**Kick-off: sub-micro digital servo, 3.7 g class**

We sell parts for small radio-controlled aircraft online. Builders want a digital servo that turns one control surface and drops into airframes already cut for this class. Most of our returns are servos that arrive dead, and servos whose lead has been pulled off.

**Targets**
- Volume is 300,000 a year. Works cost is at most USD 3.00, with lead and plug.
- Stall load is 0.8 kg on a 10 mm arm (0.078 N m) at 4.8 V. It holds 0.026 N m for good.
- Speed is 600 degrees a second at 4.8 V.
- Travel is 90 degrees for pulses of 1,000 to 2,000 µs. Turning the horn past that by hand must not upset the position sensing.
- The receiver supplies 3.6 to 4.8 V and can spare 0.5 A.
- Mass is 3.7 g without lead and plug.
- It works dry, up to 60 °C in a parked car.
- Bagged in a padded envelope, it survives drops of 1 m.
- A tug on the lead must not reach the electrical joints.
- The case is see-through blue, our colour for this range.

**What it must fit**
- The airframe cut-out is 20.8 x 9.0 mm.
- Two 1.7 mm screws sit 26.5 mm apart on the centre line. The output axis is on the same line, 7.45 mm inside the nearer screw.
- There is 15 mm of depth below the mounting face, and 13.5 mm above it to the tip of the output shaft.
- Horns of this class have a 3.8 mm bore with 40 serrations and a 1.4 mm tapping screw.
- Receiver pins are 0.64 mm square, three in a row at 2.54 mm.

Processes and suppliers are open.

---

## What 0.8 kg on 10 mm asks of the gears

The stall load is 7.8 N at 10 mm, or 78 N mm. The cut-out allows a body of 20.5 x 8.6 mm. With walls of 0.52 to 0.54 mm beside the wheels and running room, the largest wheel is 7.24 mm over its tips. At the output gear the tooth force is 78 / 3.38 = 23 N. That force, inside that width, sets the gear train.

The speed target is 100 rpm at the output. A 6 x 10 mm coreless motor of 12 ohm runs at 40,000 rpm free and about 37,000 with the gears. Behind a bridge of 1.1 ohm it draws 4.8 / 13.1 = 0.37 A and gives about 0.38 mN m at stall. Five greased meshes at 92% each pass on 66%.

- Torque needs a ratio of at least 78 / (0.38 x 0.66) = 311.
- Speed allows at most 37,000 / 100 = 370, less something for the run-up.

The train has 8:31, 9:46, 13:35, 9:23 and 8:19 teeth, which is 324:1.

## Layouts weighed

| Choice | Alternative | Why it loses |
|---|---|---|
| Five meshes | Four equal meshes of 4.24:1 | The last wheel needs 34 teeth in 7.24 mm, so module 0.20 in place of 0.35. At the same face width, root stress rises from about 61 to 107 MPa; acetal yields at 65 |
| Moulded plastic gears | Cut brass gears | The output gear is about 0.17 cm³: 0.25 g in acetal, 1.5 g in brass. Cutting each gear also works against USD 3.00 |
| Motor upright | Motor lying down | It needs a right-angle first mesh, whose fit depends on the motor's end position |
| Board beside the motor, under the potentiometer | Board under the motor | The motor's end rises from 1.65 to 4.15 mm above the underside, so the depth grows from 13.25 to 15.75 mm; 15 is allowed |
| Case in three tiers | Two halves split lengthwise | The split runs through every bearing and axle seat |

## Five meshes on four axles

The motor stands at one end and the output at the other, 11.9 mm apart. Gear 1 runs on a 0.6 mm steel pin. Gears 2 and 4 share a 1.0 mm pin. Gear 3 idles on the potentiometer's 1.1 mm shaft, directly under the output gear, so the train folds back over itself. Overlapping wheels are drawn at least 0.2 mm apart, of which float and tilt can take 0.17, and gears on the same axis bear on each other's plain hubs.

Modules grow with torque: 0.15, 0.15, 0.2, 0.3 and 0.35. The last pair meshes over 2.75 mm. With one tooth carrying stall, I estimate 53 to 55 MPa in the last three wheels and 61 in their pinions. At 0.026 N m it is a third of that.

## The output: bearing, sensing and stops

The potentiometer's shaft is pressed 4.0 mm into the output gear and keyed by a flat, so it reads the horn's side of all the backlash. It is also the gear's lower journal. The upper journal is a 4.2 mm neck in the cover's 4.29 mm bore; the play leaves room for heat. If the bore alone took tooth and horn force, it would see 31 / (4.2 x 1.3) = 5.7 MPa. That is under a tenth of acetal's yield, so strength needs no ball bearings; wear is still to be tested.

A lug on the gear meets a stop in the cover at 80 degrees each way. That is outside the 45 commanded and inside the potentiometer's 100.

## Pieces and how they are made

At 300,000 a year, moulds pay for the case and all the gears, and the shapes follow: draft on the case pieces, one parting plane and no undercuts.

| Piece | Material | Process |
|---|---|---|
| Top cover, middle case, bottom cover | Clear amorphous nylon (PA12) | Injection moulded |
| Motor pinion, gears 2, 3, 4, output gear | Acetal | Injection moulded |
| Gear 1 | PA6 | Injection moulded |
| Control board, 11.8 x 6.5 mm | FR4 | Etched, placed, reflowed |
| Labels, two | PET film | Die cut |
| Motor, 5 kilohm potentiometer, pins, two 1 x 15 screws, lead and plug | – | Bought |

The case must be clear and survive drops, which rules out brittle SAN. Amorphous nylon also resists stress cracking where screws cut their own threads. Gear 1 is nylon because it turns at about 9,500 rpm between two acetal gears, and unlike plastics wear less on each other.

## Lining up three mouldings

Hole positions in two mouldings can differ by about 0.1 mm. The top cover is therefore located by one round seat, on the 1.0 mm pin. The other pin enters a slot, and two oval pegs only stop the cover from turning. With the play in their sockets one peg may touch first. Taking the whole stall torque about the round seat, it carries 78 / 8.76 = 8.9 N, or 14 MPa in shear.

Two long screws on one diagonal clamp all three tiers, with 2.9 mm of their length in the top cover. Two more would add 0.2 g.

## Lead and wiring

Three 0.8 mm cores leave through a notch in the bottom cover. A tongue on the middle case closes the notch to 0.65 mm, so it squeezes the insulation before a pull reaches the solder. Two 0.45 mm wires run from the motor's rear to the board.

## Assembly and service

1. Press both pins into the middle case.
2. Press the pinion onto the motor. Push the motor in from below, and glue in the potentiometer.
3. Grease and fit gears 2, 1, 3 and 4. Press on the output gear with an anvil under the potentiometer shaft's tail.
4. Fit the top cover.
5. Lay in the board; solder the potentiometer legs, motor wires and lead.
6. Fit the bottom cover, drive the screws, test, and apply the labels.

Both screws come out from below. The pressed output gear traps gears 1 to 4, so a stripped servo is replaced whole.

## Check against the brief

| Target | Verdict |
|---|---|
| 0.078 N m at stall | To be tested. 0.38 x 324 x 0.66 = 81 mN m, only 4% over, and only when greased; if it falls short, the motor must be stronger |
| 0.026 N m for good | To be tested. 0.13² x 12 = 0.2 W in the winding |
| 600 degrees a second | To be tested. 37,000 / 324 is 114 rpm; the run-up uses most of the margin |
| 90 degrees, sensing safe beyond | Range met: stops at 80 each way, sensor range 100. Response to the pulses to be tested, as the software is not written |
| 3.6 to 4.8 V, 0.5 A | Met at stall, with 0.37 A in the motor. A plain reversal at full speed would draw (4.8 + 4.4) / 13.1 = 0.7 A, and an overloaded receiver can lose control of the aircraft. The controller must therefore short the motor until it is below a tenth of its speed, and only then reverse it: (4.8 + 0.44) / 13.1 = 0.40 A. That costs some response time. This and running at 3.6 V to be tested, and no servo may be sold until the braking works |
| 3.7 g | To be weighed. Case 1.38, motor 1.10, gears 0.46, potentiometer 0.30, screws and pins 0.27, bare board and labels 0.13: about 3.64 g, which leaves only 0.06 g for chips, wires, solder and grease. If they weigh more, a 0.4 mm board in place of 0.8 saves 0.05 g. A PA6 case with long sides of 0.75 mm in place of 0.6 and a floor of 0.85 in place of 0.7, under labels of 0.1 in place of 0.05, would put it about 0.25 g over. The thinner walls cost strength in the 1 m drops |
| 60 °C; 1 m drops; lead pull | 60 °C not met at full stall; drops and lead pull to be tested. At 60 °C the winding's resistance is up 16%, which leaves 71 mN m at stall; acetal then yields at about 43 MPa, against 48 to 56 in the teeth. That needs wider teeth, and also a stronger motor unless the buyer asks full stall only at room temperature. The lead's grip, 0.15 mm of squeeze under a 0.75 mm tongue, has to be worked out too; if it slips, the tongue needs barbs |
| Cut-out | Body met: 20.5 x 8.7 mm over the labels, in 20.8 x 9.0. The lead leaves at one end and must go through first, with the servo tilted; to be tested |
| Screws and output position | Met. 26.5 and 7.45 mm, with 2.0 mm holes for the 1.7 mm screws |
| Depth and height | Met. 13.25 of 15 mm, and 11.95 of 13.5 |
| Horn and receiver pins | Met by the 3.8 mm, 40-tooth spline, its 1.2 mm pilot for the 1.4 mm screw, and the three-way socket |
| See-through blue | To be tested on samples. The case is a clear amorphous nylon, as ordinary PA6 is cloudy |
| 300,000 a year | Served by moulded and bought pieces; capacity to be confirmed |
| USD 3.00 | Not costed. Moulded gears, plain bearings and two screws serve it; quotes must be added up before release |

Trade-offs and open points:
- Nothing slips in the train, so a hard knock on the horn can strip teeth. The buyer has yet to say whether it needs a clutch.
- Pinion stress at stall is close to acetal's yield. This stays open until wider teeth bring it down.
- The output has about 2 degrees of slack, and contact ratio falls to about 1.1 with all play taken up.
- Running fits of 0.02 mm need lapped core pins in the moulds.
- The controller must cut the drive to a third after 2 s of stall and brake the motor before a reversal, and that software is still to be written.
- There are no seals.

design.py (build123d, millimetres) builds the pieces and their assembly, and ends with product, the parts list, where each made piece names the folder of its shop programs. Its other words: bodies: what moves as one, the first standing still; joins: how the copies of a body hold; joints: a tree, each at 0 in the pose drawn; couples: gears, screws, belts and cables; cables: drawn only; order: each copy with the way it comes from, and how far; show: about six seconds of the product at work; yearly: how many are made in a year; spec: the ratings, loads, sizes and flows of such a product; drives: what moves each axis; tools: tool points with their payload.

FILE: design.py

import math
from collections import namedtuple

from build123d import *


# Case
LENGTH, WIDTH = 20.5, 8.6
BOTTOM_H, MIDDLE_H, COVER_H = 4.9, 8.35, 4.7
DECK_Z = BOTTOM_H + MIDDLE_H  # upper seam: the origin of middle case and top cover
WALL, SIDE_WALL = 0.75, 0.6  # the long sides are thinner, to save mass
FLOOR, DECK = 0.7, 0.8
COVER_DRAFT, MIDDLE_DRAFT, BOTTOM_DRAFT = 0.5, 0.6, 1
CORNER_R, EDGE_R, POST_BLEND, LEAD_IN = 0.25, 0.2, 0.7, 0.15
POST_X, POST_Y, POST_R, CHANNEL_POST_R = 9.15, 3.2, 1.05, 1.2
SCREWS = [(POST_X, -POST_Y), (-POST_X, POST_Y)]
PEGS = [(POST_X, POST_Y), (-POST_X, -POST_Y)]
CHANNEL_D = 1.25  # at the lower seam; the channels narrow upward
CHANNEL_TOP_D = CHANNEL_D - 2 * MIDDLE_H * math.tan(math.radians(COVER_DRAFT))
TOP_PEG_D, BOTTOM_PEG_D, PEG_L = 1.0, 1.1, 1.3
TOP_PEG_T = 0.75  # the top cover's pegs are oval, and this thin along the line to pin B
PILOT_D, PILOT_DEPTH = 0.85, 3.8

# Gear train, 324:1: module, teeth, centre distance, the pinion's profile shift and both tip diameters
Mesh = namedtuple("Mesh", "module pinion wheel centres shift pinion_d wheel_d")
MESH_1 = Mesh(0.15, 8, 31, 2.95, 0.55, 1.62, 4.86)  # motor to gear 1
MESH_2 = Mesh(0.15, 9, 46, 4.15, 0.4, 1.75, 7.12)  # gear 1 to gear 2
MESH_3 = Mesh(0.2, 13, 35, 4.8, 0.05, 3.06, 7.24)  # gear 2 to gear 3
MESH_4 = Mesh(0.3, 9, 23, 4.8, 0.05, 3.38, 7.24)  # gear 3 to gear 4
MESH_5 = Mesh(0.35, 8, 19, 4.8, 0.15, 3.64, 7.22)  # gear 4 to the output
PRESSURE = math.radians(20)
BACKLASH = 0.02  # of each mesh
TIP_ROOM, ROOT_BLEND = 0.2, 0.3  # in modules

OUTPUT_X = 5.8
PIN_B_X = OUTPUT_X - MESH_5.centres
PIN_A_X = PIN_B_X - MESH_2.centres
MOTOR_X = PIN_A_X - MESH_1.centres

# Fits, on the diameter, as in precision gear moulds: core pins are lapped to the bores that they give, and the nylon's sizes hold in room air.
# With all the play taken up, the meshes keep a contact ratio of about 1.1, and the output has about 2 degrees of slack.
BORE_PLAY, NECK_PLAY, PILOT_PLAY = 0.02, 0.09, 0.01  # on the steel axles; in the tower; round the motor's bush and the pins' upper ends
PIN_PRESS, HUB_PRESS = 0.01, 0.015  # pins in the deck; pinion and output gear on their keyed shafts
SEAT_PLAY, RUNNING_GAP, BORE_LEAD_IN = 0.05, 0.2, 0.05

# Gear stack, heights above the deck. The gears bear on each other's hubs; float and tilt take 0.17 of the RUNNING_GAP between wheels.
END_PLAY = 0.03  # at each of the three thrust faces of a stack
PAD_D, PAD_H, HUB_H = 1.9, 0.1, 0.07  # thrust pad round pin B; plain hub on each pinion's end
SHAFT_BOSS_D = 2.25
GEAR_1_WHEEL, GEAR_2_WHEEL, GEAR_3_WHEEL, GEAR_4_WHEEL, LAST_FACE = 0.7, 0.8, 0.85, 1.4, 2.75
GEAR_2_Z = PAD_H + END_PLAY
GEAR_3_Z = GEAR_2_Z + GEAR_2_WHEEL + RUNNING_GAP
GEAR_4_Z = GEAR_3_Z + GEAR_3_WHEEL + RUNNING_GAP
OUTPUT_Z = GEAR_4_Z + GEAR_4_WHEEL + RUNNING_GAP
GEAR_1_Z = GEAR_4_Z - RUNNING_GAP  # its flat face: gear 1 lies pinion down
GEAR_1_H = GEAR_1_Z - END_PLAY
GEAR_2_H = GEAR_4_Z - END_PLAY - GEAR_2_Z
GEAR_3_H = OUTPUT_Z - END_PLAY - GEAR_3_Z
GEAR_4_H = OUTPUT_Z + LAST_FACE + HUB_H - GEAR_4_Z
SHAFT_BOSS_H = GEAR_3_Z - END_PLAY
GATE_WELL_D, GATE_WELL_DEPTH = 0.9, 0.3  # keeps the gate's stub under the wheel's face
PINION_Z, PINION_H = -0.5, 2.65
PINION_HUB_D, PINION_HUB_H, PINION_BORE_L = 2.0, 1.5, 1.1  # the shaft ends in the hub, under solid teeth
PIN_A_D, PIN_A_L, PIN_A_Z = 0.6, 6, -1.25
PIN_B_D, PIN_B_L, PIN_B_Z = 1.0, 10, -2.3
PIN_END_PLAY = 0.1  # under the floors of the cover's seats
PIN_A_SLOT = 0.25  # pin A's seat in the cover is so much longer than wide, along the line to pin B

# Top cover, heights above the deck
TAB_T, TAB_SPAN, TAB_STRAIGHT, TAB_ROOT_R = 1.1, 32.9, 27.4, 0.35
MOUNT_PITCH, MOUNT_D = 26.5, 2.0  # for M2 or 1.7 mm servo screws
TOWER_D, TOWER_H = 8.48, 9.4
SLEEVE_D, BEARING_L = 5.6, 1.4  # the output's bearing reaches down under the tower's roof
WHEEL_ROOM_D, TEETH_ROOM_H, COLLAR_ROOM_D = 7.52, 6.9, 7.05
SMALL_TOWER_D, SMALL_TOWER_H, PINION_ROOM_D = 4.8, 7.25, 3.9
BOSS_D, BOSS_A_H, BOSS_B_H = 1.85, 5.55, 8.45
DIMPLE_X, DIMPLE_D, DIMPLE_DEPTH, PIP_D = -6.05, 3.0, 0.2, 1.2
KEEPER_D, KEEPER_BORE, KEEPER_ARC = 2.4, 1.2, 160  # half boss that keeps gear 1 down
STOP_R, STOP_Z, STOP_ARC = 2.55, 7.2, 40  # stop under the tower's roof
TRAVEL, HARD_STOP = 45, 80  # degrees each way: commanded, and at the stop

# Output gear, heights above its underside
TIP_Z = 11.95  # above the deck
HORN_R = 10
OUTPUT_FACE, OUTPUT_H = 3.0, TIP_Z - OUTPUT_Z
COLLAR_D, COLLAR_H = 6.8, 3.3
SHOULDER_D, SHOULDER_H = 4.9, TOWER_H - BEARING_L - END_PLAY - OUTPUT_Z
NECK_D, NECK_H = 4.2, TOWER_H - END_PLAY - OUTPUT_Z
SPLINE_D, SPLINE_DEPTH, SPLINE_TEETH, SPLINE_CHAMFER = 3.8, 0.15, 40, 0.3  # takes the horns of the 3.7 g class
HORN_PILOT_D, HORN_PILOT_DEPTH = 1.2, 3.5  # for a 1.4 mm tapping screw
KEY_BORE_L = 4.0  # round below, D-shaped above; the potentiometer's shaft stops on its floor
LUG_H = 0.8
LUG_ARC = 360 - 2 * HARD_STOP - STOP_ARC  # the lug stands on the collar, as a stop under the rim would be an undercut

# Motor and potentiometer, heights from the deck
MOTOR_D, MOTOR_L, MOTOR_Z = 6, 10, -1.6
MOTOR_SHAFT_D, MOTOR_SHAFT_FLAT, MOTOR_KEY_L, BUSH_D, BUSH_H = 0.8, 0.3, 0.7, 2.2, 1.0
CAP_D, CAP_T, TAG_Y, TAG_H = 5.5, 1.0, 1.5, 0.6
CRUSH, CRUSH_RIB_R, CRUSH_RIB_L = 0.03, 0.3, 2.5  # three ribs grip the motor's can
POT_D, POT_H, POT_Z, POT_FLAT = 6.4, 4.0, -2.85, 2.7
POT_WALL, POT_SHAFT_D, POT_SHAFT_FLAT, POT_KEY_L = 0.9, 1.1, 0.3, 2.2
POT_FLOAT = 0.15  # each way, on its sprung wiper: the output meets gear 3 and the deck, or the tower, first
LEG_D, LEG_PITCH, LEG_X, LEG_Y, LEG_PROUD, LEG_BEAD_D = 0.4, 1.3, -0.3, 2.2, 0.4, 0.85
LEGS = [(LEG_X + k * LEG_PITCH, LEG_Y) for k in (1, 0, -1)]  # from the output axis: plus, wiper, ground
CRADLE_Z, CRADLE_WALL, CRADLE_WRAP, SEAT_W, POCKET_PLAY = -5.85, 0.85, 0.4, 0.5, 0.2
PIN_BOSS_D, PIN_BOSS_Z = 2.4, PIN_B_Z - WALL

# Bottom cover, board and lead, heights above the floor
FOOT_H, FOOT_EDGE_R, BOTTOM_CORNER_R, HEAD_ROOM, STEP_W = 1.15, 0.4, 0.6, 2.1, 0.55
BOARD_Z, BOARD_T, BOARD_W = 2.75, 0.8, 6.5
BOARD_FROM, BOARD_TO, BOARD_CORNER = -8.4, 3.4, 1.75  # from the output axis
NOTCH_X, BOARD_NOTCH_D, BOARD_POST_D = -5.85, 1.2, 1.7  # two posts of the middle case seat the board and key into its edges
BOARD_NOTCHES = [(NOTCH_X, side * BOARD_W / 2) for side in (-1, 1)]
LEG_HOLE_D = 0.6
LEAD_PAD_X, LEAD_PAD_L, LEAD_PAD_PITCH = 1.5, 1.4, 1.0
MOTOR_PAD_X, MOTOR_PAD_Y = -7.4, 2.2
LEDGE_R, RIB_X, RIB_W, RIB_REACH = 3.1, 2.0, 0.7, 0.7
CORE_D, WIRE_D, NOTCH_W, NOTCH_DRAFT = 0.8, 0.45, 2.9, 3
PINCH = 0.15  # squeeze on the lead's insulation
LEAD_Z = FOOT_H + (CORE_D - PINCH) / 2
SCREW_D, SCREW_L, SCREW_THREAD_L, SCREW_PITCH = 1.0, 15, 3.5, 0.35
HEAD_D, HEAD_H = 1.7, 0.6
LABEL_L, LABEL_H, LABEL_T, LABEL_X, LABEL_DROP = 15.6, 10.4, 0.05, -0.45, 0.05

# JR servo socket, for 0.64 square pins at 2.54
SOCKET_L, SOCKET_W, SOCKET_T, SOCKET_PITCH = 14, 7.8, 2.6, 2.54
GRIP_L, GRIP_W = 5.2, 8.6
CONTACT_W, CONTACT_T, CONTACT_BOX_L, CONTACT_L, SOCKET_NOSE = 1.5, 0.2, 5.5, 11, 0.8
WINDOW_FROM, WINDOW_TO, LATCH_L, LATCH_W = 5.2, 10.6, 3.0, 1.3
WAYS = [k * SOCKET_PITCH for k in (-1, 0, 1)]

COIL_X, COIL_R, COIL_PITCH, COIL_TURNS = 26, 5.6, 3.3, 3
TAIL_R, TAIL_ANGLE, FAN_L = 5, 165, 6

BASE = (Align.CENTER, Align.CENTER, Align.MIN)
TOP = (Align.CENTER, Align.CENTER, Align.MAX)
FROM_X = (Align.MIN, Align.CENTER)


def level(z):
    return Plane.XY.offset(z)


def polar(r, degrees):
    return r * math.cos(math.radians(degrees)), r * math.sin(math.radians(degrees))


def involute(angle):
    return math.tan(angle) - angle


def toothed(module, teeth, shift, tip_d, root_d):
    """Outline of an involute spur gear with blended roots and a tooth on +x."""
    base_r, tip_r, root_r = module * teeth / 2 * math.cos(PRESSURE), tip_d / 2, root_d / 2
    blend = ROOT_BLEND * module
    foot_r = max(base_r, root_r + blend)
    waist_r = (2 * foot_r + tip_r) / 3

    def half(r):
        thick = (math.pi / 2 + 2 * shift * math.tan(PRESSURE) - BACKLASH / 2 / module) / teeth
        return math.degrees(thick + involute(PRESSURE) - involute(math.acos(min(base_r / r, 1))))

    step = 360 / teeth
    toe = min(half(foot_r) + math.degrees(blend / root_r), 0.47 * step)
    with BuildSketch(mode=Mode.PRIVATE) as outline:
        with BuildLine():
            for at in (k * step for k in range(teeth)):
                for side in (-1, 1):
                    ThreePointArc(*[polar(r, at + side * half(r)) for r in (foot_r, waist_r, tip_r)])
                    TangentArc(polar(foot_r, at + side * half(foot_r)), polar(root_r, at + side * toe), tangent=polar(-1, at + side * half(foot_r)))
                Line(polar(tip_r, at - half(tip_r)), polar(tip_r, at + half(tip_r)))
                Line(polar(root_r, at + toe), polar(root_r, at + step - toe))
        make_face()
    return outline.sketch


def root_under(mesh, tip_d):
    """Root diameter of the gear that meshes with these tips."""
    return 2 * mesh.centres - tip_d - 2 * TIP_ROOM * mesh.module


def pinion_outline(mesh):
    return toothed(mesh.module, mesh.pinion, mesh.shift, mesh.pinion_d, root_under(mesh, mesh.wheel_d))


def wheel_outline(mesh):
    """The wheel takes the rest of the shift that the centre distance asks."""
    teeth = mesh.pinion + mesh.wheel
    working = math.acos(mesh.module * teeth / 2 * math.cos(PRESSURE) / mesh.centres)
    shifts = teeth * (involute(working) - involute(PRESSURE)) / (2 * math.tan(PRESSURE))
    return toothed(mesh.module, mesh.wheel, shifts - mesh.shift, mesh.wheel_d, root_under(mesh, mesh.pinion_d))


def gate_radius(mesh):
    """Where a wheel is gated: in its web, two thirds of the way to the roots."""
    return root_under(mesh, mesh.pinion_d) / 3


def sector(inner_r, outer_r, start, arc):
    with BuildSketch(mode=Mode.PRIVATE) as outline:
        with BuildLine():
            for r in (inner_r, outer_r):
                CenterArc((0, 0), r, start, arc)
            for angle in (start, start + arc):
                Line(polar(inner_r, angle), polar(outer_r, angle))
        make_face()
    return outline.sketch


def case_room(depth, angle, post_r=POST_R):
    """Cutter for the inside of a case piece, from its rim at z = 0, leaving the four corner posts."""
    with BuildPart(mode=Mode.PRIVATE) as room:
        with BuildSketch() as outline:
            Rectangle(LENGTH - 2 * WALL, WIDTH - 2 * SIDE_WALL)
            with Locations(*SCREWS, *PEGS):
                Circle(post_r, mode=Mode.SUBTRACT)
            fillet(outline.vertices(), POST_BLEND)
        extrude(amount=depth)
        draft(room.faces().filter_by(Plane.XY, reverse=True), Plane.XY, angle)
        fillet(room.faces().sort_by(Axis.Z)[-1].edges(), EDGE_R)
    return room.part


def eased_bore(d, depth, lead_in=LEAD_IN):
    """Cutter for a bore with a lead-in, from its mouth at z = 0 up to its floor."""
    with BuildPart(mode=Mode.PRIVATE) as cutter:
        Cylinder(d / 2, depth, align=BASE)
        Cone(d / 2 + lead_in, d / 2, lead_in, align=BASE)
    return cutter.part


def eased_slot(width, length, depth):
    """Cutter for a slot along x with a lead-in, from its mouth at z = 0 up to its floor."""
    with BuildPart(mode=Mode.PRIVATE) as cutter:
        with BuildSketch():
            SlotOverall(length, width)
        extrude(amount=depth)
        with BuildSketch():
            SlotOverall(length + 2 * LEAD_IN, width + 2 * LEAD_IN)
        extrude(amount=LEAD_IN, taper=45)
    return cutter.part


def keyed_bore(shaft_d, flat, depth, key_l, lead_in):
    """Cutter for a hub's seat on a shaft with a flat toward -x: tight all round, and keyed over key_l, less some room for the flat's step."""
    with BuildPart(mode=Mode.PRIVATE) as cutter:
        add(eased_bore(shaft_d - HUB_PRESS, depth, lead_in))
        with BuildSketch(Plane.XZ):
            x, start = HUB_PRESS / 2 - flat, depth - key_l + SEAT_PLAY
            Polygon((-shaft_d / 2, start), (x, start + shaft_d / 2 - flat), (x, depth), (-shaft_d / 2, depth), align=None)
        extrude(amount=shaft_d, both=True, mode=Mode.SUBTRACT)
    return cutter.part


def serrated(d, depth, teeth):
    with BuildSketch(mode=Mode.PRIVATE) as outline:
        Polygon(*[polar(d / 2 - depth * (k % 2), k * 180 / teeth) for k in range(2 * teeth)], align=None)
    return outline.sketch


def peg(d, length=PEG_L):
    with BuildPart(mode=Mode.PRIVATE) as stud:
        Cylinder(d / 2, length, align=BASE)
        chamfer(stud.edges().sort_by(Axis.Z)[-1], LEAD_IN)
    return stud.part


def oval_peg(width, thickness):
    """A peg that locates along y only, as a diamond pin does."""
    with BuildPart(mode=Mode.PRIVATE) as stud:
        with BuildSketch():
            SlotOverall(width, thickness, rotation=90)
        extrude(amount=PEG_L)
        chamfer(stud.faces().sort_by(Axis.Z)[-1].edges(), LEAD_IN)
    return stud.part


def lead_notch():
    """Cutter for the lead's way through the bottom cover's end wall."""
    height = BOTTOM_H - FOOT_H
    with BuildPart(mode=Mode.PRIVATE) as cutter:
        with BuildSketch(Plane.YZ.offset(LENGTH / 2 - 3 * WALL)):
            with Locations((0, BOTTOM_H)):
                Trapezoid(NOTCH_W + 2 * height * math.tan(math.radians(NOTCH_DRAFT)), height, 90 - NOTCH_DRAFT, rotation=180, align=(Align.CENTER, Align.MIN))
        extrude(amount=4 * WALL)
    return cutter.part


def board_posts():
    """Two half-round posts on the middle case's side walls: the board lies against their ends, and their pegs stand in its notches."""
    seat = BOARD_Z + BOARD_T - DECK_Z
    with BuildPart(mode=Mode.PRIVATE) as posts:
        with Locations(*[(OUTPUT_X + x, y, seat) for x, y in BOARD_NOTCHES]):
            Cone(BOARD_POST_D / 2, BOARD_POST_D / 2 - (seat + DECK) * math.tan(math.radians(MIDDLE_DRAFT)), -DECK - seat, align=BASE)
            add(peg(BOARD_NOTCH_D - SEAT_PLAY, BOARD_T - SEAT_PLAY), rotation=(180, 0, 0))
        Box(LENGTH, WIDTH - WALL, DECK_Z, align=TOP, mode=Mode.INTERSECT)
        # under the rim they clear the bottom cover's walls
        with Locations(*[(0, side * (BOARD_W / 2 + SEAT_PLAY + WALL), -MIDDLE_H) for side in (-1, 1)]):
            Box(LENGTH, 2 * WALL, BOTTOM_H, align=TOP, mode=Mode.SUBTRACT)
    return posts.part


def make_top_cover():
    ceiling, tower_ceiling, small_ceiling = COVER_H - WALL, TOWER_H - WALL, GEAR_4_Z + GEAR_4_H + END_PLAY
    with BuildPart() as cover:
        with BuildSketch():
            RectangleRounded(LENGTH, WIDTH, CORNER_R)
        extrude(amount=COVER_H, taper=COVER_DRAFT)
        # mounting tabs, blended into the end walls
        with BuildSketch():
            with BuildLine():
                for side in (-1, 1):
                    Line((-TAB_STRAIGHT / 2, side * WIDTH / 2), (TAB_STRAIGHT / 2, side * WIDTH / 2))
                    ThreePointArc((side * TAB_STRAIGHT / 2, -WIDTH / 2), (side * TAB_SPAN / 2, 0), (side * TAB_STRAIGHT / 2, WIDTH / 2))
            make_face()
        extrude(amount=TAB_T, taper=COVER_DRAFT)
        with GridLocations(MOUNT_PITCH, 0, 2, 1):
            Hole(MOUNT_D / 2)
        root_x = LENGTH / 2 - (TAB_T + TAB_ROOT_R) * math.tan(math.radians(COVER_DRAFT))
        for turn in (0, 180):
            with BuildSketch(Plane.XZ.rotated((0, 0, turn))):
                with Locations((root_x, TAB_T)):
                    Rectangle(2 * TAB_ROOT_R, 2 * TAB_ROOT_R)
                with Locations((root_x + TAB_ROOT_R, TAB_T + TAB_ROOT_R)):
                    Circle(TAB_ROOT_R, mode=Mode.SUBTRACT)
            extrude(amount=WIDTH / 2 - CORNER_R - SEAT_PLAY, both=True)
        # towers and pin bosses; pin B's boss runs on into the tower
        for x, d, h, run in ((OUTPUT_X, TOWER_D, TOWER_H, 0), (PIN_B_X, SMALL_TOWER_D, SMALL_TOWER_H, 0), (PIN_B_X, BOSS_D, BOSS_B_H, BOSS_D), (PIN_A_X, BOSS_D, BOSS_A_H, 0)):
            with BuildPart(level(COVER_H)) as tower:
                with BuildSketch(level(COVER_H)):
                    with Locations((x, 0)):
                        if run:
                            SlotCenterPoint((run / 2, 0), (run, 0), d)
                        else:
                            Circle(d / 2)
                extrude(amount=h - COVER_H, taper=COVER_DRAFT)
                fillet(tower.faces().sort_by(Axis.Z)[-1].edges(), EDGE_R)
        # gear room; the walls are scalloped where the large wheels run
        add(case_room(ceiling, COVER_DRAFT), mode=Mode.SUBTRACT)
        for x, d, start, end in ((PIN_B_X, WHEEL_ROOM_D, 0, ceiling), (OUTPUT_X, WHEEL_ROOM_D, 0, TEETH_ROOM_H), (OUTPUT_X, COLLAR_ROOM_D, TEETH_ROOM_H, tower_ceiling), (PIN_B_X, PINION_ROOM_D, ceiling, small_ceiling)):
            with BuildSketch(level(start)):
                with Locations((x, 0)):
                    Circle(d / 2)
            extrude(amount=end - start, taper=COVER_DRAFT, mode=Mode.SUBTRACT)
        # end stop for both ways, and the output's bearing
        extrude(Pos(OUTPUT_X, 0, STOP_Z) * sector(STOP_R, WHEEL_ROOM_D / 2, 180 - STOP_ARC / 2, STOP_ARC), tower_ceiling - STOP_Z, dir=(0, 0, 1))
        with Locations((OUTPUT_X, 0, TOWER_H - BEARING_L)):
            Cylinder(SLEEVE_D / 2, BEARING_L - WALL, align=BASE)
            add(eased_bore(NECK_D + NECK_PLAY, BEARING_L, LEAD_IN / 2), mode=Mode.SUBTRACT)
        # dimple with a pip in it, and a pad behind it to keep the wall even
        with Locations((DIMPLE_X, 0, ceiling)):
            Cone(DIMPLE_D / 2, DIMPLE_D / 2 + WALL, DIMPLE_DEPTH, align=TOP)
        with Locations((DIMPLE_X, 0, COVER_H)):
            Cone(DIMPLE_D / 2 - DIMPLE_DEPTH, DIMPLE_D / 2, DIMPLE_DEPTH, align=TOP, mode=Mode.SUBTRACT)
        with Locations((DIMPLE_X, 0, COVER_H - DIMPLE_DEPTH)):
            Cone((PIP_D + DIMPLE_DEPTH) / 2, PIP_D / 2, DIMPLE_DEPTH / 2, align=BASE)
        # seats for the pins' upper ends: pin B's is round, pin A's a slot whose flanks take the teeth's driving force
        with Locations((PIN_A_X, 0, ceiling)):
            add(eased_slot(PIN_A_D + PILOT_PLAY, PIN_A_D + PILOT_PLAY + PIN_A_SLOT, PIN_A_Z + PIN_A_L + PIN_END_PLAY - ceiling), mode=Mode.SUBTRACT)
        with Locations((PIN_B_X, 0, small_ceiling)):
            add(eased_bore(PIN_B_D + PILOT_PLAY, PIN_B_Z + PIN_B_L + PIN_END_PLAY - small_ceiling), mode=Mode.SUBTRACT)
        keeper_z = GEAR_1_Z + END_PLAY
        extrude(Pos(PIN_A_X, 0, keeper_z) * sector(KEEPER_BORE / 2, KEEPER_D / 2, 180 - KEEPER_ARC / 2, KEEPER_ARC), ceiling - keeper_z, dir=(0, 0, 1))
        # corners: pilot holes on one diagonal; on the other, pegs that clock the cover about pin B
        with Locations(*SCREWS):
            add(eased_bore(PILOT_D, PILOT_DEPTH), mode=Mode.SUBTRACT)
        with Locations(*[Location((x, y), math.degrees(math.atan2(y, x - PIN_B_X))) for x, y in PEGS]):
            add(oval_peg(TOP_PEG_D, TOP_PEG_T), rotation=(180, 0, 0))
    return cover.part


def make_middle_case():
    rim = -MIDDLE_H
    with BuildPart() as case:
        with BuildSketch(level(rim)):
            RectangleRounded(LENGTH, WIDTH, CORNER_R)
        extrude(amount=MIDDLE_H, taper=MIDDLE_DRAFT)
        with Locations((0, 0, rim)):
            add(case_room(MIDDLE_H - DECK, MIDDLE_DRAFT, CHANNEL_POST_R), mode=Mode.SUBTRACT)
        # cradles for motor and potentiometer: a curved partition, and a rib on the end wall
        for x, d, turn in ((MOTOR_X, MOTOR_D, 0), (OUTPUT_X, POT_D, 180)):
            with BuildSketch(level(-DECK)):
                with Locations((x, 0)):
                    Circle(d / 2 + CRADLE_WALL)
                with Locations(Location((x, 0), turn) * Pos(-CRADLE_WRAP, 0)):
                    Rectangle(d, WIDTH - WALL, align=FROM_X, mode=Mode.INTERSECT)
            extrude(amount=CRADLE_Z + DECK, taper=MIDDLE_DRAFT)
            with BuildSketch(level(-DECK)):
                with Locations((math.copysign(LENGTH / 2 - WALL / 2, x), 0)):
                    Rectangle(2 * WALL, CRADLE_WALL, rotation=turn, align=FROM_X)
            extrude(amount=CRADLE_Z + DECK, taper=MIDDLE_DRAFT)
        # motor pocket: the bush centres the motor in the deck, the ribs grip its can
        with Locations((MOTOR_X, 0, -DECK)):
            Cylinder(MOTOR_D / 2 + LEAD_IN, -MOTOR_Z - DECK, align=TOP)
        with BuildSketch(level(CRADLE_Z)):
            with Locations((MOTOR_X, 0)):
                Circle((MOTOR_D + POCKET_PLAY) / 2)
        extrude(amount=MOTOR_Z - CRADLE_Z, taper=COVER_DRAFT, mode=Mode.SUBTRACT)
        with Locations((MOTOR_X, 0, MOTOR_Z)):
            add(eased_bore(BUSH_D + PILOT_PLAY, -MOTOR_Z), mode=Mode.SUBTRACT)
        with Locations((MOTOR_X, 0, MOTOR_Z - CRUSH_RIB_L)):
            with PolarLocations(MOTOR_D / 2 - CRUSH + CRUSH_RIB_R, 3, 60):
                Cylinder(CRUSH_RIB_R, CRUSH_RIB_L, align=BASE)
                Cone(CRUSH_RIB_R / 3, CRUSH_RIB_R, 2 * CRUSH_RIB_R, align=TOP)
        # potentiometer pocket, with a flat and a shoulder; the glue gap lets the body centre on its shaft
        for less, end, angle in ((-POCKET_PLAY / 2, POT_Z, COVER_DRAFT), (SEAT_W, -DECK, BOTTOM_DRAFT)):
            with BuildSketch(level(CRADLE_Z)):
                with Locations((OUTPUT_X, 0)):
                    Circle(POT_D / 2 - less)
                with Locations((OUTPUT_X - POT_FLAT - SEAT_PLAY, 0)):
                    Rectangle(WIDTH, WIDTH, align=FROM_X, mode=Mode.INTERSECT)
            extrude(amount=end - CRADLE_Z, taper=angle, mode=Mode.SUBTRACT)
        for x, d in ((MOTOR_X, MOTOR_D), (OUTPUT_X, POT_D)):
            with Locations((x, 0, CRADLE_Z)):
                Cone(d / 2 + LEAD_IN, d / 2 - SEAT_W, SEAT_W + LEAD_IN, align=BASE, mode=Mode.SUBTRACT)
        # bearing for the potentiometer shaft, and seats for the pins
        with Locations((OUTPUT_X, 0, 0)):
            Cylinder(SHAFT_BOSS_D / 2, SHAFT_BOSS_H, align=BASE)
        with Locations((OUTPUT_X, 0, -DECK)):
            add(eased_bore(POT_SHAFT_D + BORE_PLAY, DECK + SHAFT_BOSS_H), mode=Mode.SUBTRACT)
        with Locations((PIN_B_X, 0, -DECK)):
            Cone(PIN_BOSS_D / 2 - SEAT_PLAY, PIN_BOSS_D / 2, -PIN_BOSS_Z - DECK, align=TOP)
        with Locations((PIN_B_X, 0, 0)):
            Cylinder(PAD_D / 2, PAD_H, align=BASE)
        for x, d, mouth, floor in ((PIN_A_X, PIN_A_D, 0, PIN_A_Z), (PIN_B_X, PIN_B_D, PAD_H, PIN_B_Z)):
            with Locations((x, 0, mouth)):
                add(eased_bore(d - PIN_PRESS, mouth - floor, d / 8), rotation=(180, 0, 0), mode=Mode.SUBTRACT)
        # seat for the board
        add(board_posts())
        # corner channels take the screws and the covers' pegs
        with Locations(*SCREWS, *PEGS):
            Cone(CHANNEL_D / 2, CHANNEL_TOP_D / 2, MIDDLE_H, align=TOP, mode=Mode.SUBTRACT)
        # tongue that closes the notch and pinches the lead
        with BuildSketch(level(rim)):
            with Locations((LENGTH / 2 - WALL / 2, 0)):
                Rectangle(WALL, NOTCH_W - 2 * SEAT_PLAY)
        extrude(amount=FOOT_H + CORE_D - PINCH - BOTTOM_H, taper=BOTTOM_DRAFT)
    return case.part


def make_bottom_cover():
    corner, inset = (-LENGTH / 2, WIDTH / 2), (BOTTOM_H - FOOT_H) * math.tan(math.radians(BOTTOM_DRAFT))
    with BuildPart() as room:
        with Locations((0, 0, BOTTOM_H)):
            add(case_room(BOTTOM_H - FLOOR, BOTTOM_DRAFT), rotation=(180, 0, 0))
        # a step backs the relief; a ledge and two ribs lie close under the board, and a third under the motor
        with BuildSketch():
            with Locations(corner):
                RectangleRounded(2 * (HEAD_ROOM + STEP_W), 2 * (HEAD_ROOM + STEP_W), HEAD_ROOM - POST_R + STEP_W)
        extrude(amount=FOOT_H + WALL, mode=Mode.SUBTRACT)
        with Locations((MOTOR_X, 0, DECK_Z + MOTOR_Z - MOTOR_L - LEAD_IN)):
            Cylinder(MOTOR_D / 2 + LEAD_IN, WALL, align=BASE)  # room for the motor's rim
        with Locations((-LENGTH / 2, 0)):
            Box(LENGTH / 2 + MOTOR_X + MOTOR_D / 2, RIB_W, DECK_Z + MOTOR_Z - MOTOR_L - SEAT_PLAY, align=(*FROM_X, Align.MIN), mode=Mode.SUBTRACT)
        with BuildSketch():
            with Locations((OUTPUT_X, 0)):
                Rectangle(WIDTH, WIDTH, align=FROM_X)
                Circle(LEDGE_R, mode=Mode.SUBTRACT)
            with Locations((RIB_X, -WIDTH / 2), (RIB_X, WIDTH / 2)):
                Rectangle(RIB_W, 2 * (WALL + RIB_REACH))
        extrude(amount=BOARD_Z - SEAT_PLAY, mode=Mode.SUBTRACT)
    with BuildPart() as cover:
        with BuildSketch(level(BOTTOM_H)):
            RectangleRounded(LENGTH, WIDTH, BOTTOM_CORNER_R)
        extrude(amount=FOOT_H - BOTTOM_H, taper=BOTTOM_DRAFT)
        # the foot is rounded off at the output end and relieved for both screws' heads
        with BuildSketch(level(FOOT_H)) as foot:
            with Locations((inset - LENGTH / 2, 0)):
                Rectangle(OUTPUT_X + LENGTH / 2 - inset, WIDTH - 2 * inset, align=FROM_X)
            with Locations(corner):
                RectangleRounded(2 * HEAD_ROOM, 2 * HEAD_ROOM, HEAD_ROOM - POST_R, mode=Mode.SUBTRACT)
            fillet([v for v in foot.vertices() if v.X < 0 and (abs(v.Y) > POST_Y + POST_R / 2 or v.X < -POST_X - POST_R / 2)], BOTTOM_CORNER_R)
            with Locations((OUTPUT_X, 0)):
                Circle(WIDTH / 2 - inset)
            with Locations(SCREWS[0]):
                Circle(HEAD_D / 2 + RUNNING_GAP, mode=Mode.SUBTRACT)
            fillet(foot.vertices().sort_by_distance((*SCREWS[0], FOOT_H))[:2], BOTTOM_CORNER_R)
        extrude(amount=-FOOT_H, taper=BOTTOM_DRAFT)
        fillet(cover.faces().sort_by(Axis.Z)[0].edges(), FOOT_EDGE_R)
        add(room.part, mode=Mode.SUBTRACT)
        add(lead_notch(), mode=Mode.SUBTRACT)
        with Locations(*[(x, y, FOOT_H) for x, y in SCREWS]):
            Cone(CHANNEL_TOP_D / 2, CHANNEL_D / 2, BOTTOM_H - FOOT_H, align=BASE, mode=Mode.SUBTRACT)
        with Locations(*[(x, y, BOTTOM_H) for x, y in PEGS]):
            add(peg(BOTTOM_PEG_D))
    return cover.part


def make_motor_pinion():
    with BuildPart() as pinion:
        Cylinder(PINION_HUB_D / 2, PINION_HUB_H, align=BASE)
        extrude(pinion_outline(MESH_1), PINION_H, dir=(0, 0, 1))
        add(keyed_bore(MOTOR_SHAFT_D, MOTOR_SHAFT_FLAT, PINION_BORE_L, MOTOR_KEY_L, LEAD_IN / 2), mode=Mode.SUBTRACT)
    return pinion.part


def compound_gear(driven, driving, wheel_t, height, axle_d):
    """A wheel on z = 0 with its pinion and a thrust hub above it, bored to run free on its axle."""
    with BuildPart() as gear:
        extrude(wheel_outline(driven), wheel_t, dir=(0, 0, 1))
        extrude(pinion_outline(driving), height - HUB_H, dir=(0, 0, 1))
        Cylinder(root_under(driving, driving.wheel_d) / 2 - BORE_PLAY, height, align=BASE)
        add(eased_bore(axle_d + BORE_PLAY, height, BORE_LEAD_IN), mode=Mode.SUBTRACT)
        with Locations((0, 0, height)):
            add(eased_bore(axle_d + BORE_PLAY, wheel_t, BORE_LEAD_IN), rotation=(180, 0, 0), mode=Mode.SUBTRACT)
        with Locations((gate_radius(driven), 0)):
            Cone(GATE_WELL_D / 2, (GATE_WELL_D - GATE_WELL_DEPTH) / 2, GATE_WELL_DEPTH, align=BASE, mode=Mode.SUBTRACT)
    return gear.part


def make_gear_1():
    return compound_gear(MESH_1, MESH_2, GEAR_1_WHEEL, GEAR_1_H, PIN_A_D)


def make_gear_2():
    return compound_gear(MESH_2, MESH_3, GEAR_2_WHEEL, GEAR_2_H, PIN_B_D)


def make_gear_3():
    return compound_gear(MESH_3, MESH_4, GEAR_3_WHEEL, GEAR_3_H, POT_SHAFT_D)


def make_gear_4():
    return compound_gear(MESH_4, MESH_5, GEAR_4_WHEEL, GEAR_4_H, PIN_B_D)


def make_output_gear():
    with BuildPart() as gear:
        extrude(wheel_outline(MESH_5), OUTPUT_FACE, dir=(0, 0, 1))
        for d, h in ((COLLAR_D, COLLAR_H), (SHOULDER_D, SHOULDER_H), (NECK_D, NECK_H)):
            with Locations((0, 0, OUTPUT_FACE)):
                Cylinder(d / 2, h - OUTPUT_FACE, align=BASE)
        extrude(Pos(0, 0, COLLAR_H) * sector(NECK_D / 2, COLLAR_D / 2 - SEAT_PLAY, -LUG_ARC / 2, LUG_ARC), LUG_H, dir=(0, 0, 1))
        # serrated shaft for the horn, chamfered at its tip
        extrude(Pos(0, 0, NECK_H) * serrated(SPLINE_D, SPLINE_DEPTH, SPLINE_TEETH), OUTPUT_H - NECK_H, dir=(0, 0, 1))
        with BuildSketch(Plane.XZ):
            Polygon((SPLINE_D / 2 - SPLINE_CHAMFER, OUTPUT_H), (SPLINE_D / 2 + SPLINE_CHAMFER, OUTPUT_H - 2 * SPLINE_CHAMFER), (SPLINE_D / 2 + SPLINE_CHAMFER, OUTPUT_H), align=None)
        revolve(axis=Axis.Z, mode=Mode.SUBTRACT)
        # the potentiometer's shaft is the gear's lower journal, and reads it without backlash
        add(keyed_bore(POT_SHAFT_D, POT_SHAFT_FLAT, KEY_BORE_L, POT_KEY_L, LEAD_IN), mode=Mode.SUBTRACT)
        with Locations((0, 0, OUTPUT_H)):
            add(eased_bore(HORN_PILOT_D, HORN_PILOT_DEPTH), rotation=(180, 0, 0), mode=Mode.SUBTRACT)
    return gear.part


def board_outline():
    """The board seen from its chip side, with the output axis at the origin."""
    y = BOARD_W / 2
    return [(BOARD_FROM, -y), (BOARD_TO - BOARD_CORNER, -y), (BOARD_TO, BOARD_CORNER - y), (BOARD_TO, y - BOARD_CORNER), (BOARD_TO - BOARD_CORNER, y), (BOARD_FROM, y)]


def make_control_board():
    with BuildPart() as board:
        with BuildSketch():
            Polygon(*board_outline(), align=None)
            with Locations(*[(x, -y) for x, y in LEGS]):
                Circle(LEG_HOLE_D / 2, mode=Mode.SUBTRACT)
            with Locations(*BOARD_NOTCHES):
                Circle(BOARD_NOTCH_D / 2, mode=Mode.SUBTRACT)
        extrude(amount=BOARD_T)
    return board.part


def make_label():
    with BuildPart() as label:
        with BuildSketch():
            Rectangle(LABEL_L, LABEL_H)
        extrude(amount=LABEL_T)
    return label.part


def make_motor_can():
    with BuildPart() as can:
        Cylinder(MOTOR_D / 2, MOTOR_L, align=TOP)
        fillet(can.edges().sort_by(Axis.Z)[-1], 2 * EDGE_R)
        with Locations((0, 0, -MOTOR_L)):
            Cylinder(CAP_D / 2, CAP_T, align=BASE, mode=Mode.SUBTRACT)
        Hole(MOTOR_SHAFT_D / 2 + BORE_PLAY / 2)
    return can.part


def make_motor_bush():
    with BuildPart() as bush:
        Cylinder(BUSH_D / 2, BUSH_H, align=BASE)
        chamfer(bush.edges().sort_by(Axis.Z)[-1], LEAD_IN)
        Hole(MOTOR_SHAFT_D / 2 + BORE_PLAY / 2)
    return bush.part


def make_motor_end_cap():
    with BuildPart() as cap:
        Cylinder(CAP_D / 2, CAP_T, align=BASE)
    return cap.part


def make_motor_terminal():
    with BuildPart() as tag:
        Box(CONTACT_T, TAG_H, TAG_H, align=TOP)
    return tag.part


def make_motor_shaft():
    tail, tip = CAP_T + SEAT_PLAY - MOTOR_L, PINION_Z + PINION_BORE_L - MOTOR_Z
    with BuildPart() as shaft:
        with Locations((0, 0, tail)):
            Cylinder(MOTOR_SHAFT_D / 2, tip - tail, align=BASE)
        chamfer(shaft.edges().sort_by(Axis.Z)[-1], LEAD_IN / 2)
        with Locations((-MOTOR_SHAFT_FLAT, 0, tip)):
            Box(MOTOR_SHAFT_D, MOTOR_SHAFT_D, MOTOR_KEY_L, align=(Align.MAX, Align.CENTER, Align.MAX), mode=Mode.SUBTRACT)
    return shaft.part


def make_potentiometer_body():
    with BuildPart() as body:
        with BuildSketch():
            Circle(POT_D / 2)
            with Locations((-POT_FLAT, 0)):
                Rectangle(POT_D, POT_D, align=FROM_X, mode=Mode.INTERSECT)
        extrude(amount=-POT_H)
        chamfer(body.faces().sort_by(Axis.Z)[-1].edges(), LEAD_IN)
        with Locations((0, 0, -POT_H / 2)):
            Cylinder(POT_D / 2 - POT_WALL, POT_H - 2 * POT_WALL, mode=Mode.SUBTRACT)
        Hole(POT_SHAFT_D / 2 + BORE_PLAY / 2)
    return body.part


def make_potentiometer_rotor():
    tip = OUTPUT_Z + KEY_BORE_L - POT_Z
    with BuildPart() as rotor:
        with Locations((0, 0, -POT_H / 2)):
            Cylinder(POT_D / 2 - POT_WALL - LEAD_IN, POT_H - 2 * POT_WALL - 2 * POT_FLOAT)  # wiper carrier
        Cylinder(POT_SHAFT_D / 2, tip, align=BASE)
        chamfer(rotor.edges().sort_by(Axis.Z)[-1], LEAD_IN)
        Cylinder(POT_SHAFT_D / 2, POT_H + POT_FLOAT, align=TOP)  # its tail stands out of the body
        with Locations((-POT_SHAFT_FLAT, 0, tip)):
            Box(POT_SHAFT_D, POT_SHAFT_D, POT_KEY_L, align=(Align.MAX, Align.CENTER, Align.MAX), mode=Mode.SUBTRACT)
    return rotor.part


def make_potentiometer_leg():
    stand_off = DECK_Z + POT_Z - POT_H - BOARD_Z - BOARD_T
    with BuildPart() as leg:
        Cylinder(LEG_D / 2, stand_off + BOARD_T + LEG_PROUD, align=TOP)
        with Locations((0, 0, -stand_off)):
            Cylinder(LEG_BEAD_D / 2, LEG_D, align=BASE)  # the board stops on it
    return leg.part


def dowel_pin(d, length):
    with BuildPart() as pin:
        Cylinder(d / 2, length, align=BASE)
        chamfer(pin.edges().filter_by(GeomType.CIRCLE), d / 10)
    return pin.part


def make_pin_a():
    return dowel_pin(PIN_A_D, PIN_A_L)


def make_pin_b():
    return dowel_pin(PIN_B_D, PIN_B_L)


def make_case_screw():
    with BuildPart() as screw:
        Cylinder(SCREW_D / 2, SCREW_L, align=TOP)
        chamfer(screw.edges().sort_by(Axis.Z)[0], 0.3 * SCREW_D)
        Cylinder(HEAD_D / 2, HEAD_H, align=BASE)
        fillet(screw.edges().sort_by(Axis.Z)[-1], 0.6 * HEAD_H)
        # cross recess
        for turn in (0, 90):
            with BuildSketch(Plane.XZ.rotated((0, 0, turn))):
                with Locations((0, HEAD_H)):
                    Trapezoid(0.6 * HEAD_D, 0.75 * HEAD_H, 55, rotation=180, align=(Align.CENTER, Align.MIN))
            extrude(amount=SCREW_D / 8, both=True, mode=Mode.SUBTRACT)
    return screw.part


def make_socket_housing():
    """The lead enters at x = 0; the pins go in at x = SOCKET_L."""
    along = (Align.MIN, Align.CENTER, Align.CENTER)
    with BuildPart() as housing:
        Box(SOCKET_L, SOCKET_W, SOCKET_T, align=along)
        chamfer(housing.edges().filter_by(Axis.X).group_by(Axis.Z)[0], 2 * EDGE_R)  # keys it in the receiver
        Box(GRIP_L, GRIP_W, SOCKET_T, align=along)
        with Locations(*[(0, y) for y in WAYS]):
            Box(SOCKET_L - SOCKET_NOSE, CONTACT_W, CONTACT_W, align=along, mode=Mode.SUBTRACT)
            Box(SOCKET_L, CONTACT_W - 2 * CONTACT_T, CONTACT_W - 2 * CONTACT_T, align=along, mode=Mode.SUBTRACT)
        # windows, each with its latch
        with BuildSketch():
            with Locations(*[(WINDOW_FROM, y) for y in WAYS]):
                Rectangle(WINDOW_TO - WINDOW_FROM, SOCKET_PITCH - 2 * EDGE_R, align=FROM_X)
                Rectangle(LATCH_L, LATCH_W, align=FROM_X, mode=Mode.SUBTRACT)
        extrude(amount=SOCKET_T, mode=Mode.SUBTRACT)
    return housing.part


def make_socket_contact():
    """Its mouth lies at x = 0, the crimp toward -x."""
    back = (Align.MAX, Align.CENTER, Align.CENTER)
    with BuildPart() as contact:
        Box(CONTACT_L, CONTACT_W, CONTACT_W, align=back)
        Box(CONTACT_L, CONTACT_W - 2 * CONTACT_T, CONTACT_W - 2 * CONTACT_T, align=back, mode=Mode.SUBTRACT)
        with Locations((-CONTACT_BOX_L, 0, CONTACT_W / 2)):
            Box(CONTACT_W, CONTACT_W, CONTACT_W, align=back, mode=Mode.SUBTRACT)
    return contact.part


def meshing_turn(wheel_turn, mesh, bearing):
    """The pinion's angle at which it meshes with its wheel; bearing is its direction from the wheel."""
    return (bearing + 180 + (180 - mesh.wheel * (wheel_turn - bearing)) / mesh.pinion) % 360


GEAR_4_TURN = meshing_turn(0, MESH_5, 180)
GEAR_3_TURN = meshing_turn(GEAR_4_TURN, MESH_4, 0)
GEAR_2_TURN = meshing_turn(GEAR_3_TURN, MESH_3, 180)
GEAR_1_TURN = meshing_turn(GEAR_2_TURN, MESH_2, 180)
MOTOR_TURN = meshing_turn(GEAR_1_TURN, MESH_1, 180)

MOTOR = Location((MOTOR_X, 0, DECK_Z + MOTOR_Z))
POT = Location((OUTPUT_X, 0, DECK_Z + POT_Z))
LABEL = Location((0, -WIDTH / 2, BOTTOM_H), (90 - MIDDLE_DRAFT, 0, 0)) * Pos(LABEL_X, MIDDLE_H - LABEL_DROP - LABEL_H / 2)
TAIL = Location((COIL_X, COIL_TURNS * COIL_PITCH + TAIL_R, CORE_D / 2))  # centre of the lead's last bend
SOCKET = TAIL * Rot(0, 0, TAIL_ANGLE) * Pos(FAN_L, -TAIL_R, (SOCKET_T - CORE_D) / 2)


def s_bend(start, end):
    """Two equal arcs from start to end, both along x: the three points, each with its direction."""
    start, end, along = Vector(start), Vector(end), Vector(1, 0, 0)
    chord = (end - start).normalized()
    return [(start, along), ((start + end) / 2, chord * 2 * chord.X - along), (end, along)]

def lead_core(k):
    """Way of one core of the lead, from its pad to its contact: k is -1 for ground, 0 for plus, 1 for the pulse."""
    y = k * CORE_D
    pad = (OUTPUT_X + LEAD_PAD_X - LEAD_PAD_L / 2 + LEAD_IN, k * LEAD_PAD_PITCH, BOARD_Z - CORE_D / 2)
    way = [*s_bend(pad, (LENGTH / 2 - WALL + EDGE_R, y, LEAD_Z)), ((LENGTH / 2 + WALL, y, LEAD_Z), (1, 0, 0))]
    for angle in range(0, 360 * COIL_TURNS + 1, 45):
        cos, sin = polar(1, angle)
        drift = COIL_PITCH / math.tau / COIL_R if 0 < angle < 360 * COIL_TURNS else 0
        way.append(((COIL_X + COIL_R * sin, y + COIL_PITCH * angle / 360, CORE_D / 2 + COIL_R * (1 - cos)), (cos, drift, sin)))
    for angle in (TAIL_ANGLE * n / 4 for n in (1, 2, 3, 4)):
        way.append(((TAIL * Rot(0, 0, angle) * Pos(0, y - TAIL_R)).position, (*polar(1, angle), 0)))
    way += [((SOCKET * Pos(x, k * SOCKET_PITCH)).position, (*polar(1, TAIL_ANGLE), 0)) for x in (0, GRIP_L)]
    return [["case", list(point), list(direction)] for point, direction in way]


def motor_wire(side):
    """Way from a motor terminal, under the can, up to its pad."""
    z = DECK_Z + MOTOR_Z - MOTOR_L - TAG_H + WIRE_D / 2
    pad = (OUTPUT_X + MOTOR_PAD_X + WIRE_D / 2, side * MOTOR_PAD_Y, BOARD_Z - WIRE_D / 2)
    way = [((MOTOR_X, side * TAG_Y, z), (1, side * 0.5, 0)), *s_bend((MOTOR_X + MOTOR_D / 3, side * MOTOR_PAD_Y, z), pad)]
    return [["case", list(point), list(direction)] for point, direction in way]


if __name__ == "__main__":
    label, screw, terminal, leg, contact = make_label(), make_case_screw(), make_motor_terminal(), make_potentiometer_leg(), make_socket_contact()
    assembly = Compound(children=[
        Location((0, 0, DECK_Z)) * make_middle_case(),  # Middle case-1
        Location((0, 0, DECK_Z)) * make_top_cover(),  # Top cover-1
        Location((0, 0, 0)) * make_bottom_cover(),  # Bottom cover-1
        *[Location((x, y, FOOT_H), (180, 0, 0)) * screw for x, y in SCREWS],  # Case screw
        *[Rot(0, 0, turn) * LABEL * label for turn in (0, 180)],  # Label
        MOTOR * make_motor_can(),  # Motor can-1
        MOTOR * make_motor_bush(),  # Motor bush-1
        MOTOR * Pos(0, 0, -MOTOR_L) * make_motor_end_cap(),  # Motor end cap-1
        *[MOTOR * Pos(0, y, -MOTOR_L) * terminal for y in (-TAG_Y, TAG_Y)],  # Motor terminal
        MOTOR * Rot(0, 0, MOTOR_TURN) * make_motor_shaft(),  # Motor shaft-1
        Location((MOTOR_X, 0, DECK_Z + PINION_Z), MOTOR_TURN) * make_motor_pinion(),  # Motor pinion-1
        Location((PIN_A_X, 0, DECK_Z + PIN_A_Z)) * make_pin_a(),  # Pin A-1
        Location((PIN_B_X, 0, DECK_Z + PIN_B_Z)) * make_pin_b(),  # Pin B-1
        Location((PIN_A_X, 0, DECK_Z + GEAR_1_Z), GEAR_1_TURN) * Rot(180, 0, 0) * make_gear_1(),  # Gear 1-1
        Location((PIN_B_X, 0, DECK_Z + GEAR_2_Z), GEAR_2_TURN) * make_gear_2(),  # Gear 2-1
        Location((OUTPUT_X, 0, DECK_Z + GEAR_3_Z), GEAR_3_TURN) * make_gear_3(),  # Gear 3-1
        Location((PIN_B_X, 0, DECK_Z + GEAR_4_Z), GEAR_4_TURN) * make_gear_4(),  # Gear 4-1
        Location((OUTPUT_X, 0, DECK_Z + OUTPUT_Z)) * make_output_gear(),  # Output gear-1
        POT * make_potentiometer_body(),  # Potentiometer body-1
        POT * make_potentiometer_rotor(),  # Potentiometer rotor-1
        *[POT * Pos(x, y, -POT_H) * leg for x, y in LEGS],  # Potentiometer leg
        Location((OUTPUT_X, 0, BOARD_Z + BOARD_T), (180, 0, 0)) * make_control_board(),  # Control board-1
        SOCKET * make_socket_housing(),  # Socket housing-1
        *[SOCKET * Pos(SOCKET_L - SOCKET_NOSE, y) * contact for y in WAYS],  # Socket contact
    ])

BLUE, WHITE = "clear #1f8fff plastic", "white plastic"
MOTOR_UNIT = "coreless motor 6 x 10, D shaft 0.8, 4.8 V, 12 ohm, 40000 rpm, stall 0.42 mN m at 0.4 A"
POT_UNIT = f"miniature rotary potentiometer {POT_D} mm, 5k linear, 200 degrees, steel D shaft {POT_SHAFT_D}"
SOCKET_UNIT = "JR servo socket, 3-way, 2.54 mm, with crimp contacts, 3 A"
MOTOR_COPIES = ["Motor can-1", "Motor bush-1", "Motor end cap-1", "Motor terminal-1", "Motor terminal-2", "Motor shaft-1"]
LEG_COPIES = [f"Potentiometer leg-{k}" for k in (1, 2, 3)]
GREASE = "light silicone grease with PTFE, on teeth, axle and thrust faces"
UP, DOWN = [0, 0, 1], [0, 0, -1]


def hinge(name, x, z, **more):
    return {"name": name, "type": "hinge", "on": "case", "moves": name, "at": [x, 0, DECK_Z + z], "axis": UP, **more}


def geared(pinion, wheel, mesh, between):
    return {"follows": pinion, "drive": wheel, "ratio": -mesh.wheel / mesh.pinion, "between": between}


product = {
    "name": "Sub-micro digital servo, 3.7 g class",
    "yearly": 300000,
    "pieces": {
        "Top cover": {"folder": "top_cover", "material": "PA12, amorphous", "finish": BLUE},
        "Middle case": {"folder": "middle_case", "material": "PA12, amorphous", "finish": BLUE},
        "Bottom cover": {"folder": "bottom_cover", "material": "PA12, amorphous", "finish": BLUE},
        "Motor pinion": {"folder": "motor_pinion", "material": "acetal (POM)", "finish": WHITE},
        "Gear 1": {"folder": "gear_1", "material": "PA6", "finish": WHITE},
        "Gear 2": {"folder": "gear_2", "material": "acetal (POM)", "finish": WHITE},
        # Root bending at stall, on one tooth: 53 to 55 MPa in the last three wheels, 61 in their pinions; acetal yields at 65, and bears 90 in bending.
        # At the rated load it is a third of that. The slow meshes run acetal on acetal, greased, as damp nylon is weaker.
        "Gear 3": {"folder": "gear_3", "material": "acetal (POM)", "finish": WHITE},
        "Gear 4": {"folder": "gear_4", "material": "acetal (POM)", "finish": WHITE},
        "Output gear": {"folder": "output_gear", "material": "acetal (POM)", "finish": WHITE},
        "Control board": {"folder": "control_board", "material": "FR4", "finish": "green"},
        "Label": {"folder": "label", "material": "PET", "finish": WHITE},
        "Pin A": {"bought": "hardened and ground dowel pin 0.6 x 6", "material": "bearing steel 100Cr6", "finish": "steel", "grams": 0.013},
        "Pin B": {"bought": "hardened and ground dowel pin 1 x 10", "material": "bearing steel 100Cr6", "finish": "steel", "grams": 0.06},
        "Case screw": {"bought": "micro pan-head tapping screw PA1.0 x 15, cross recess", "material": "steel", "finish": "nickel", "grams": 0.1,
                       "threads": [{"male": True, "d": SCREW_D, "pitch": -SCREW_PITCH, "from": [0, 0, SCREW_THREAD_L - SCREW_L], "to": [0, 0, -SCREW_L]}]},
        "Motor can": {"bought": MOTOR_UNIT, "material": "steel, nickel plated", "finish": "nickel", "grams": 1.0},
        "Motor bush": {"bought": MOTOR_UNIT, "material": "brass", "finish": "brass", "grams": 0.03},
        "Motor end cap": {"bought": MOTOR_UNIT, "material": "PA6-GF30", "finish": "black plastic", "grams": 0.03},
        "Motor terminal": {"bought": MOTOR_UNIT, "material": "copper, tinned", "finish": "tin", "grams": 0.0006},
        "Motor shaft": {"bought": MOTOR_UNIT, "material": "stainless steel", "finish": "steel", "grams": 0.04},
        "Potentiometer body": {"bought": POT_UNIT, "material": "PBT-GF30", "finish": "black plastic", "grams": 0.12},
        "Potentiometer rotor": {"bought": POT_UNIT, "material": "stainless steel", "finish": "steel", "grams": 0.16},
        "Potentiometer leg": {"bought": POT_UNIT, "material": "copper, tinned", "finish": "tin", "grams": 0.005},
        "Socket housing": {"bought": SOCKET_UNIT, "material": "PA6", "finish": "black plastic", "grams": 0.2},
        "Socket contact": {"bought": SOCKET_UNIT, "material": "phosphor bronze", "finish": "gold", "grams": 0.05},
    },
    "bodies": {
        "case": ["Middle case-1"],
        "output": ["Output gear-1", "Potentiometer rotor-1"],
        "gear 4": ["Gear 4-1"],
        "gear 3": ["Gear 3-1"],
        "gear 2": ["Gear 2-1"],
        "gear 1": ["Gear 1-1"],
        "motor": ["Motor shaft-1", "Motor pinion-1"],
    },
    "joins": [
        ["Motor pinion-1", "Motor shaft-1", "press"],
        ["Motor can-1", "Middle case-1", "press"],  # on the crush ribs; the bottom cover's rib shuts it in
        ["Potentiometer body-1", "Middle case-1", "glue"],
        ["Pin A-1", "Middle case-1", "press"],  # both pins stand on their seats' floors, and the cover shuts them in
        ["Pin B-1", "Middle case-1", "press"],
        ["Output gear-1", "Potentiometer rotor-1", "press"],
        *[[copy, "Control board-1", "solder"] for copy in LEG_COPIES],
        ["Label-1", "Middle case-1", "glue"],  # both labels also stick across the seam to the bottom cover
        ["Label-2", "Middle case-1", "glue"],
    ],
    "joints": [
        hinge("output", OUTPUT_X, OUTPUT_Z, range=[-TRAVEL, TRAVEL]),
        hinge("gear 4", PIN_B_X, GEAR_4_Z),
        hinge("gear 3", OUTPUT_X, GEAR_3_Z),
        hinge("gear 2", PIN_B_X, GEAR_2_Z),
        hinge("gear 1", PIN_A_X, GEAR_1_Z),
        hinge("motor", MOTOR_X, MOTOR_Z),
    ],
    "couples": [
        geared("gear 4", "output", MESH_5, ["Gear 4-1", "Output gear-1"]),
        geared("gear 3", "gear 4", MESH_4, ["Gear 3-1", "Gear 4-1"]),
        geared("gear 2", "gear 3", MESH_3, ["Gear 2-1", "Gear 3-1"]),
        geared("gear 1", "gear 2", MESH_2, ["Gear 1-1", "Gear 2-1"]),
        geared("motor", "gear 1", MESH_1, ["Motor pinion-1", "Gear 1-1"]),
    ],
    # Behind the bridge (1.1 ohm) the motor takes 0.37 A and gives 0.38 mN m: x 324 x 66% (greased) = 0.081 N m at 4.8 V, 0.06 at 3.6 V,
    # Rated is what it holds for good, a third of stall: 0.13 A, 0.2 W in the winding. U1 falls back to that after 2 s of stall.
    # Before a reversal U1 shorts the motor until it is below a tenth of its speed, so that the supply gives 0.4 A at most.
    "drives": [{"joint": "output", "by": ["Motor can-1", "Motor shaft-1"], "rated": 0.026, "peak": 0.08, "speed": 600, "brake": False}],
    "tools": [{"on": "Output gear-1", "at": [OUTPUT_X + HORN_R, 0, DECK_Z + TIP_Z], "payload_kg": 0.8}],
    # One rail: 3.6 to 4.8 V, 0.4 A at stall, from the receiver through the socket and the red and black cores to J1.
    # Pulse: white core, J1.3, R1, controller U1. Motor: MOSFET bridge Q1 to Q4 (0.45 A), J2, red and blue wires.
    # Potentiometer: its three legs stand in RV1, the wiper goes to U1's 10-bit converter, 0.2 degrees a step.
    # No holding brake, stop button or fan: removing the supply stops it.
    "cables": [
        *[{"d": CORE_D, "finish": f"{colour} plastic", "through": lead_core(k)} for k, colour in ((-1, "black"), (0, "red"), (1, "white"))],
        *[{"d": WIRE_D, "finish": f"{colour} plastic", "through": motor_wire(side)} for side, colour in ((-1, "red"), (1, "blue"))],
    ],
    "order": [
        {"put": ["Middle case-1"]},
        {"put": ["Pin A-1", "Pin B-1"], "from": UP, "travel": 10},
        {"group": "motor", "steps": [{"put": MOTOR_COPIES}, {"put": ["Motor pinion-1"], "from": UP, "travel": 3}]},
        {"put": ["@motor"], "from": DOWN, "travel": 14},
        {"put": ["Potentiometer body-1", "Potentiometer rotor-1", *LEG_COPIES], "from": DOWN, "travel": 21},
        *[{"put": [f"Gear {k}-1"], "from": UP, "travel": 10, "grease": GREASE} for k in (2, 1, 3, 4)],
        {"put": ["Output gear-1"], "from": UP, "travel": 8, "grease": GREASE},  # pressed home with an anvil under the tail of the potentiometer's shaft
        {"put": ["Top cover-1"], "from": UP, "travel": 15},
        {"put": ["Control board-1"], "from": DOWN, "travel": 6},  # laid on the posts and the legs' beads, then soldered
        {"put": ["Socket housing-1", "Socket contact-1", "Socket contact-2", "Socket contact-3"], "from": UP, "travel": 5},  # comes on its lead, which is soldered now
        {"put": ["Bottom cover-1"], "from": DOWN, "travel": 8},
        {"put": ["Case screw-1", "Case screw-2"], "from": DOWN, "travel": 18},
        {"put": ["Label-1"], "from": [0, -1, 0], "travel": 3},
        {"put": ["Label-2"], "from": [0, 1, 0], "travel": 3},
    ],
    "show": [
        {"move": {"output": TRAVEL}, "seconds": 1.2},
        {"move": {"output": -TRAVEL}, "seconds": 2},
        {"move": {"output": TRAVEL / 2}, "seconds": 1.6},
        {"move": {"output": 0}, "seconds": 1},
    ],
    "spec": {
        "grams": 4.05,
        "volts": 4.8,
        "watts": 1.8,
        "work": [{"drive": "motor", "by": "motor", "out": "output", "travel": 2 * TRAVEL, "newtons": 78, "rated": 0.38}],  # both at stall
        "loads": [{"joint": "output", "newton_metres": 0.078}],
    },
}
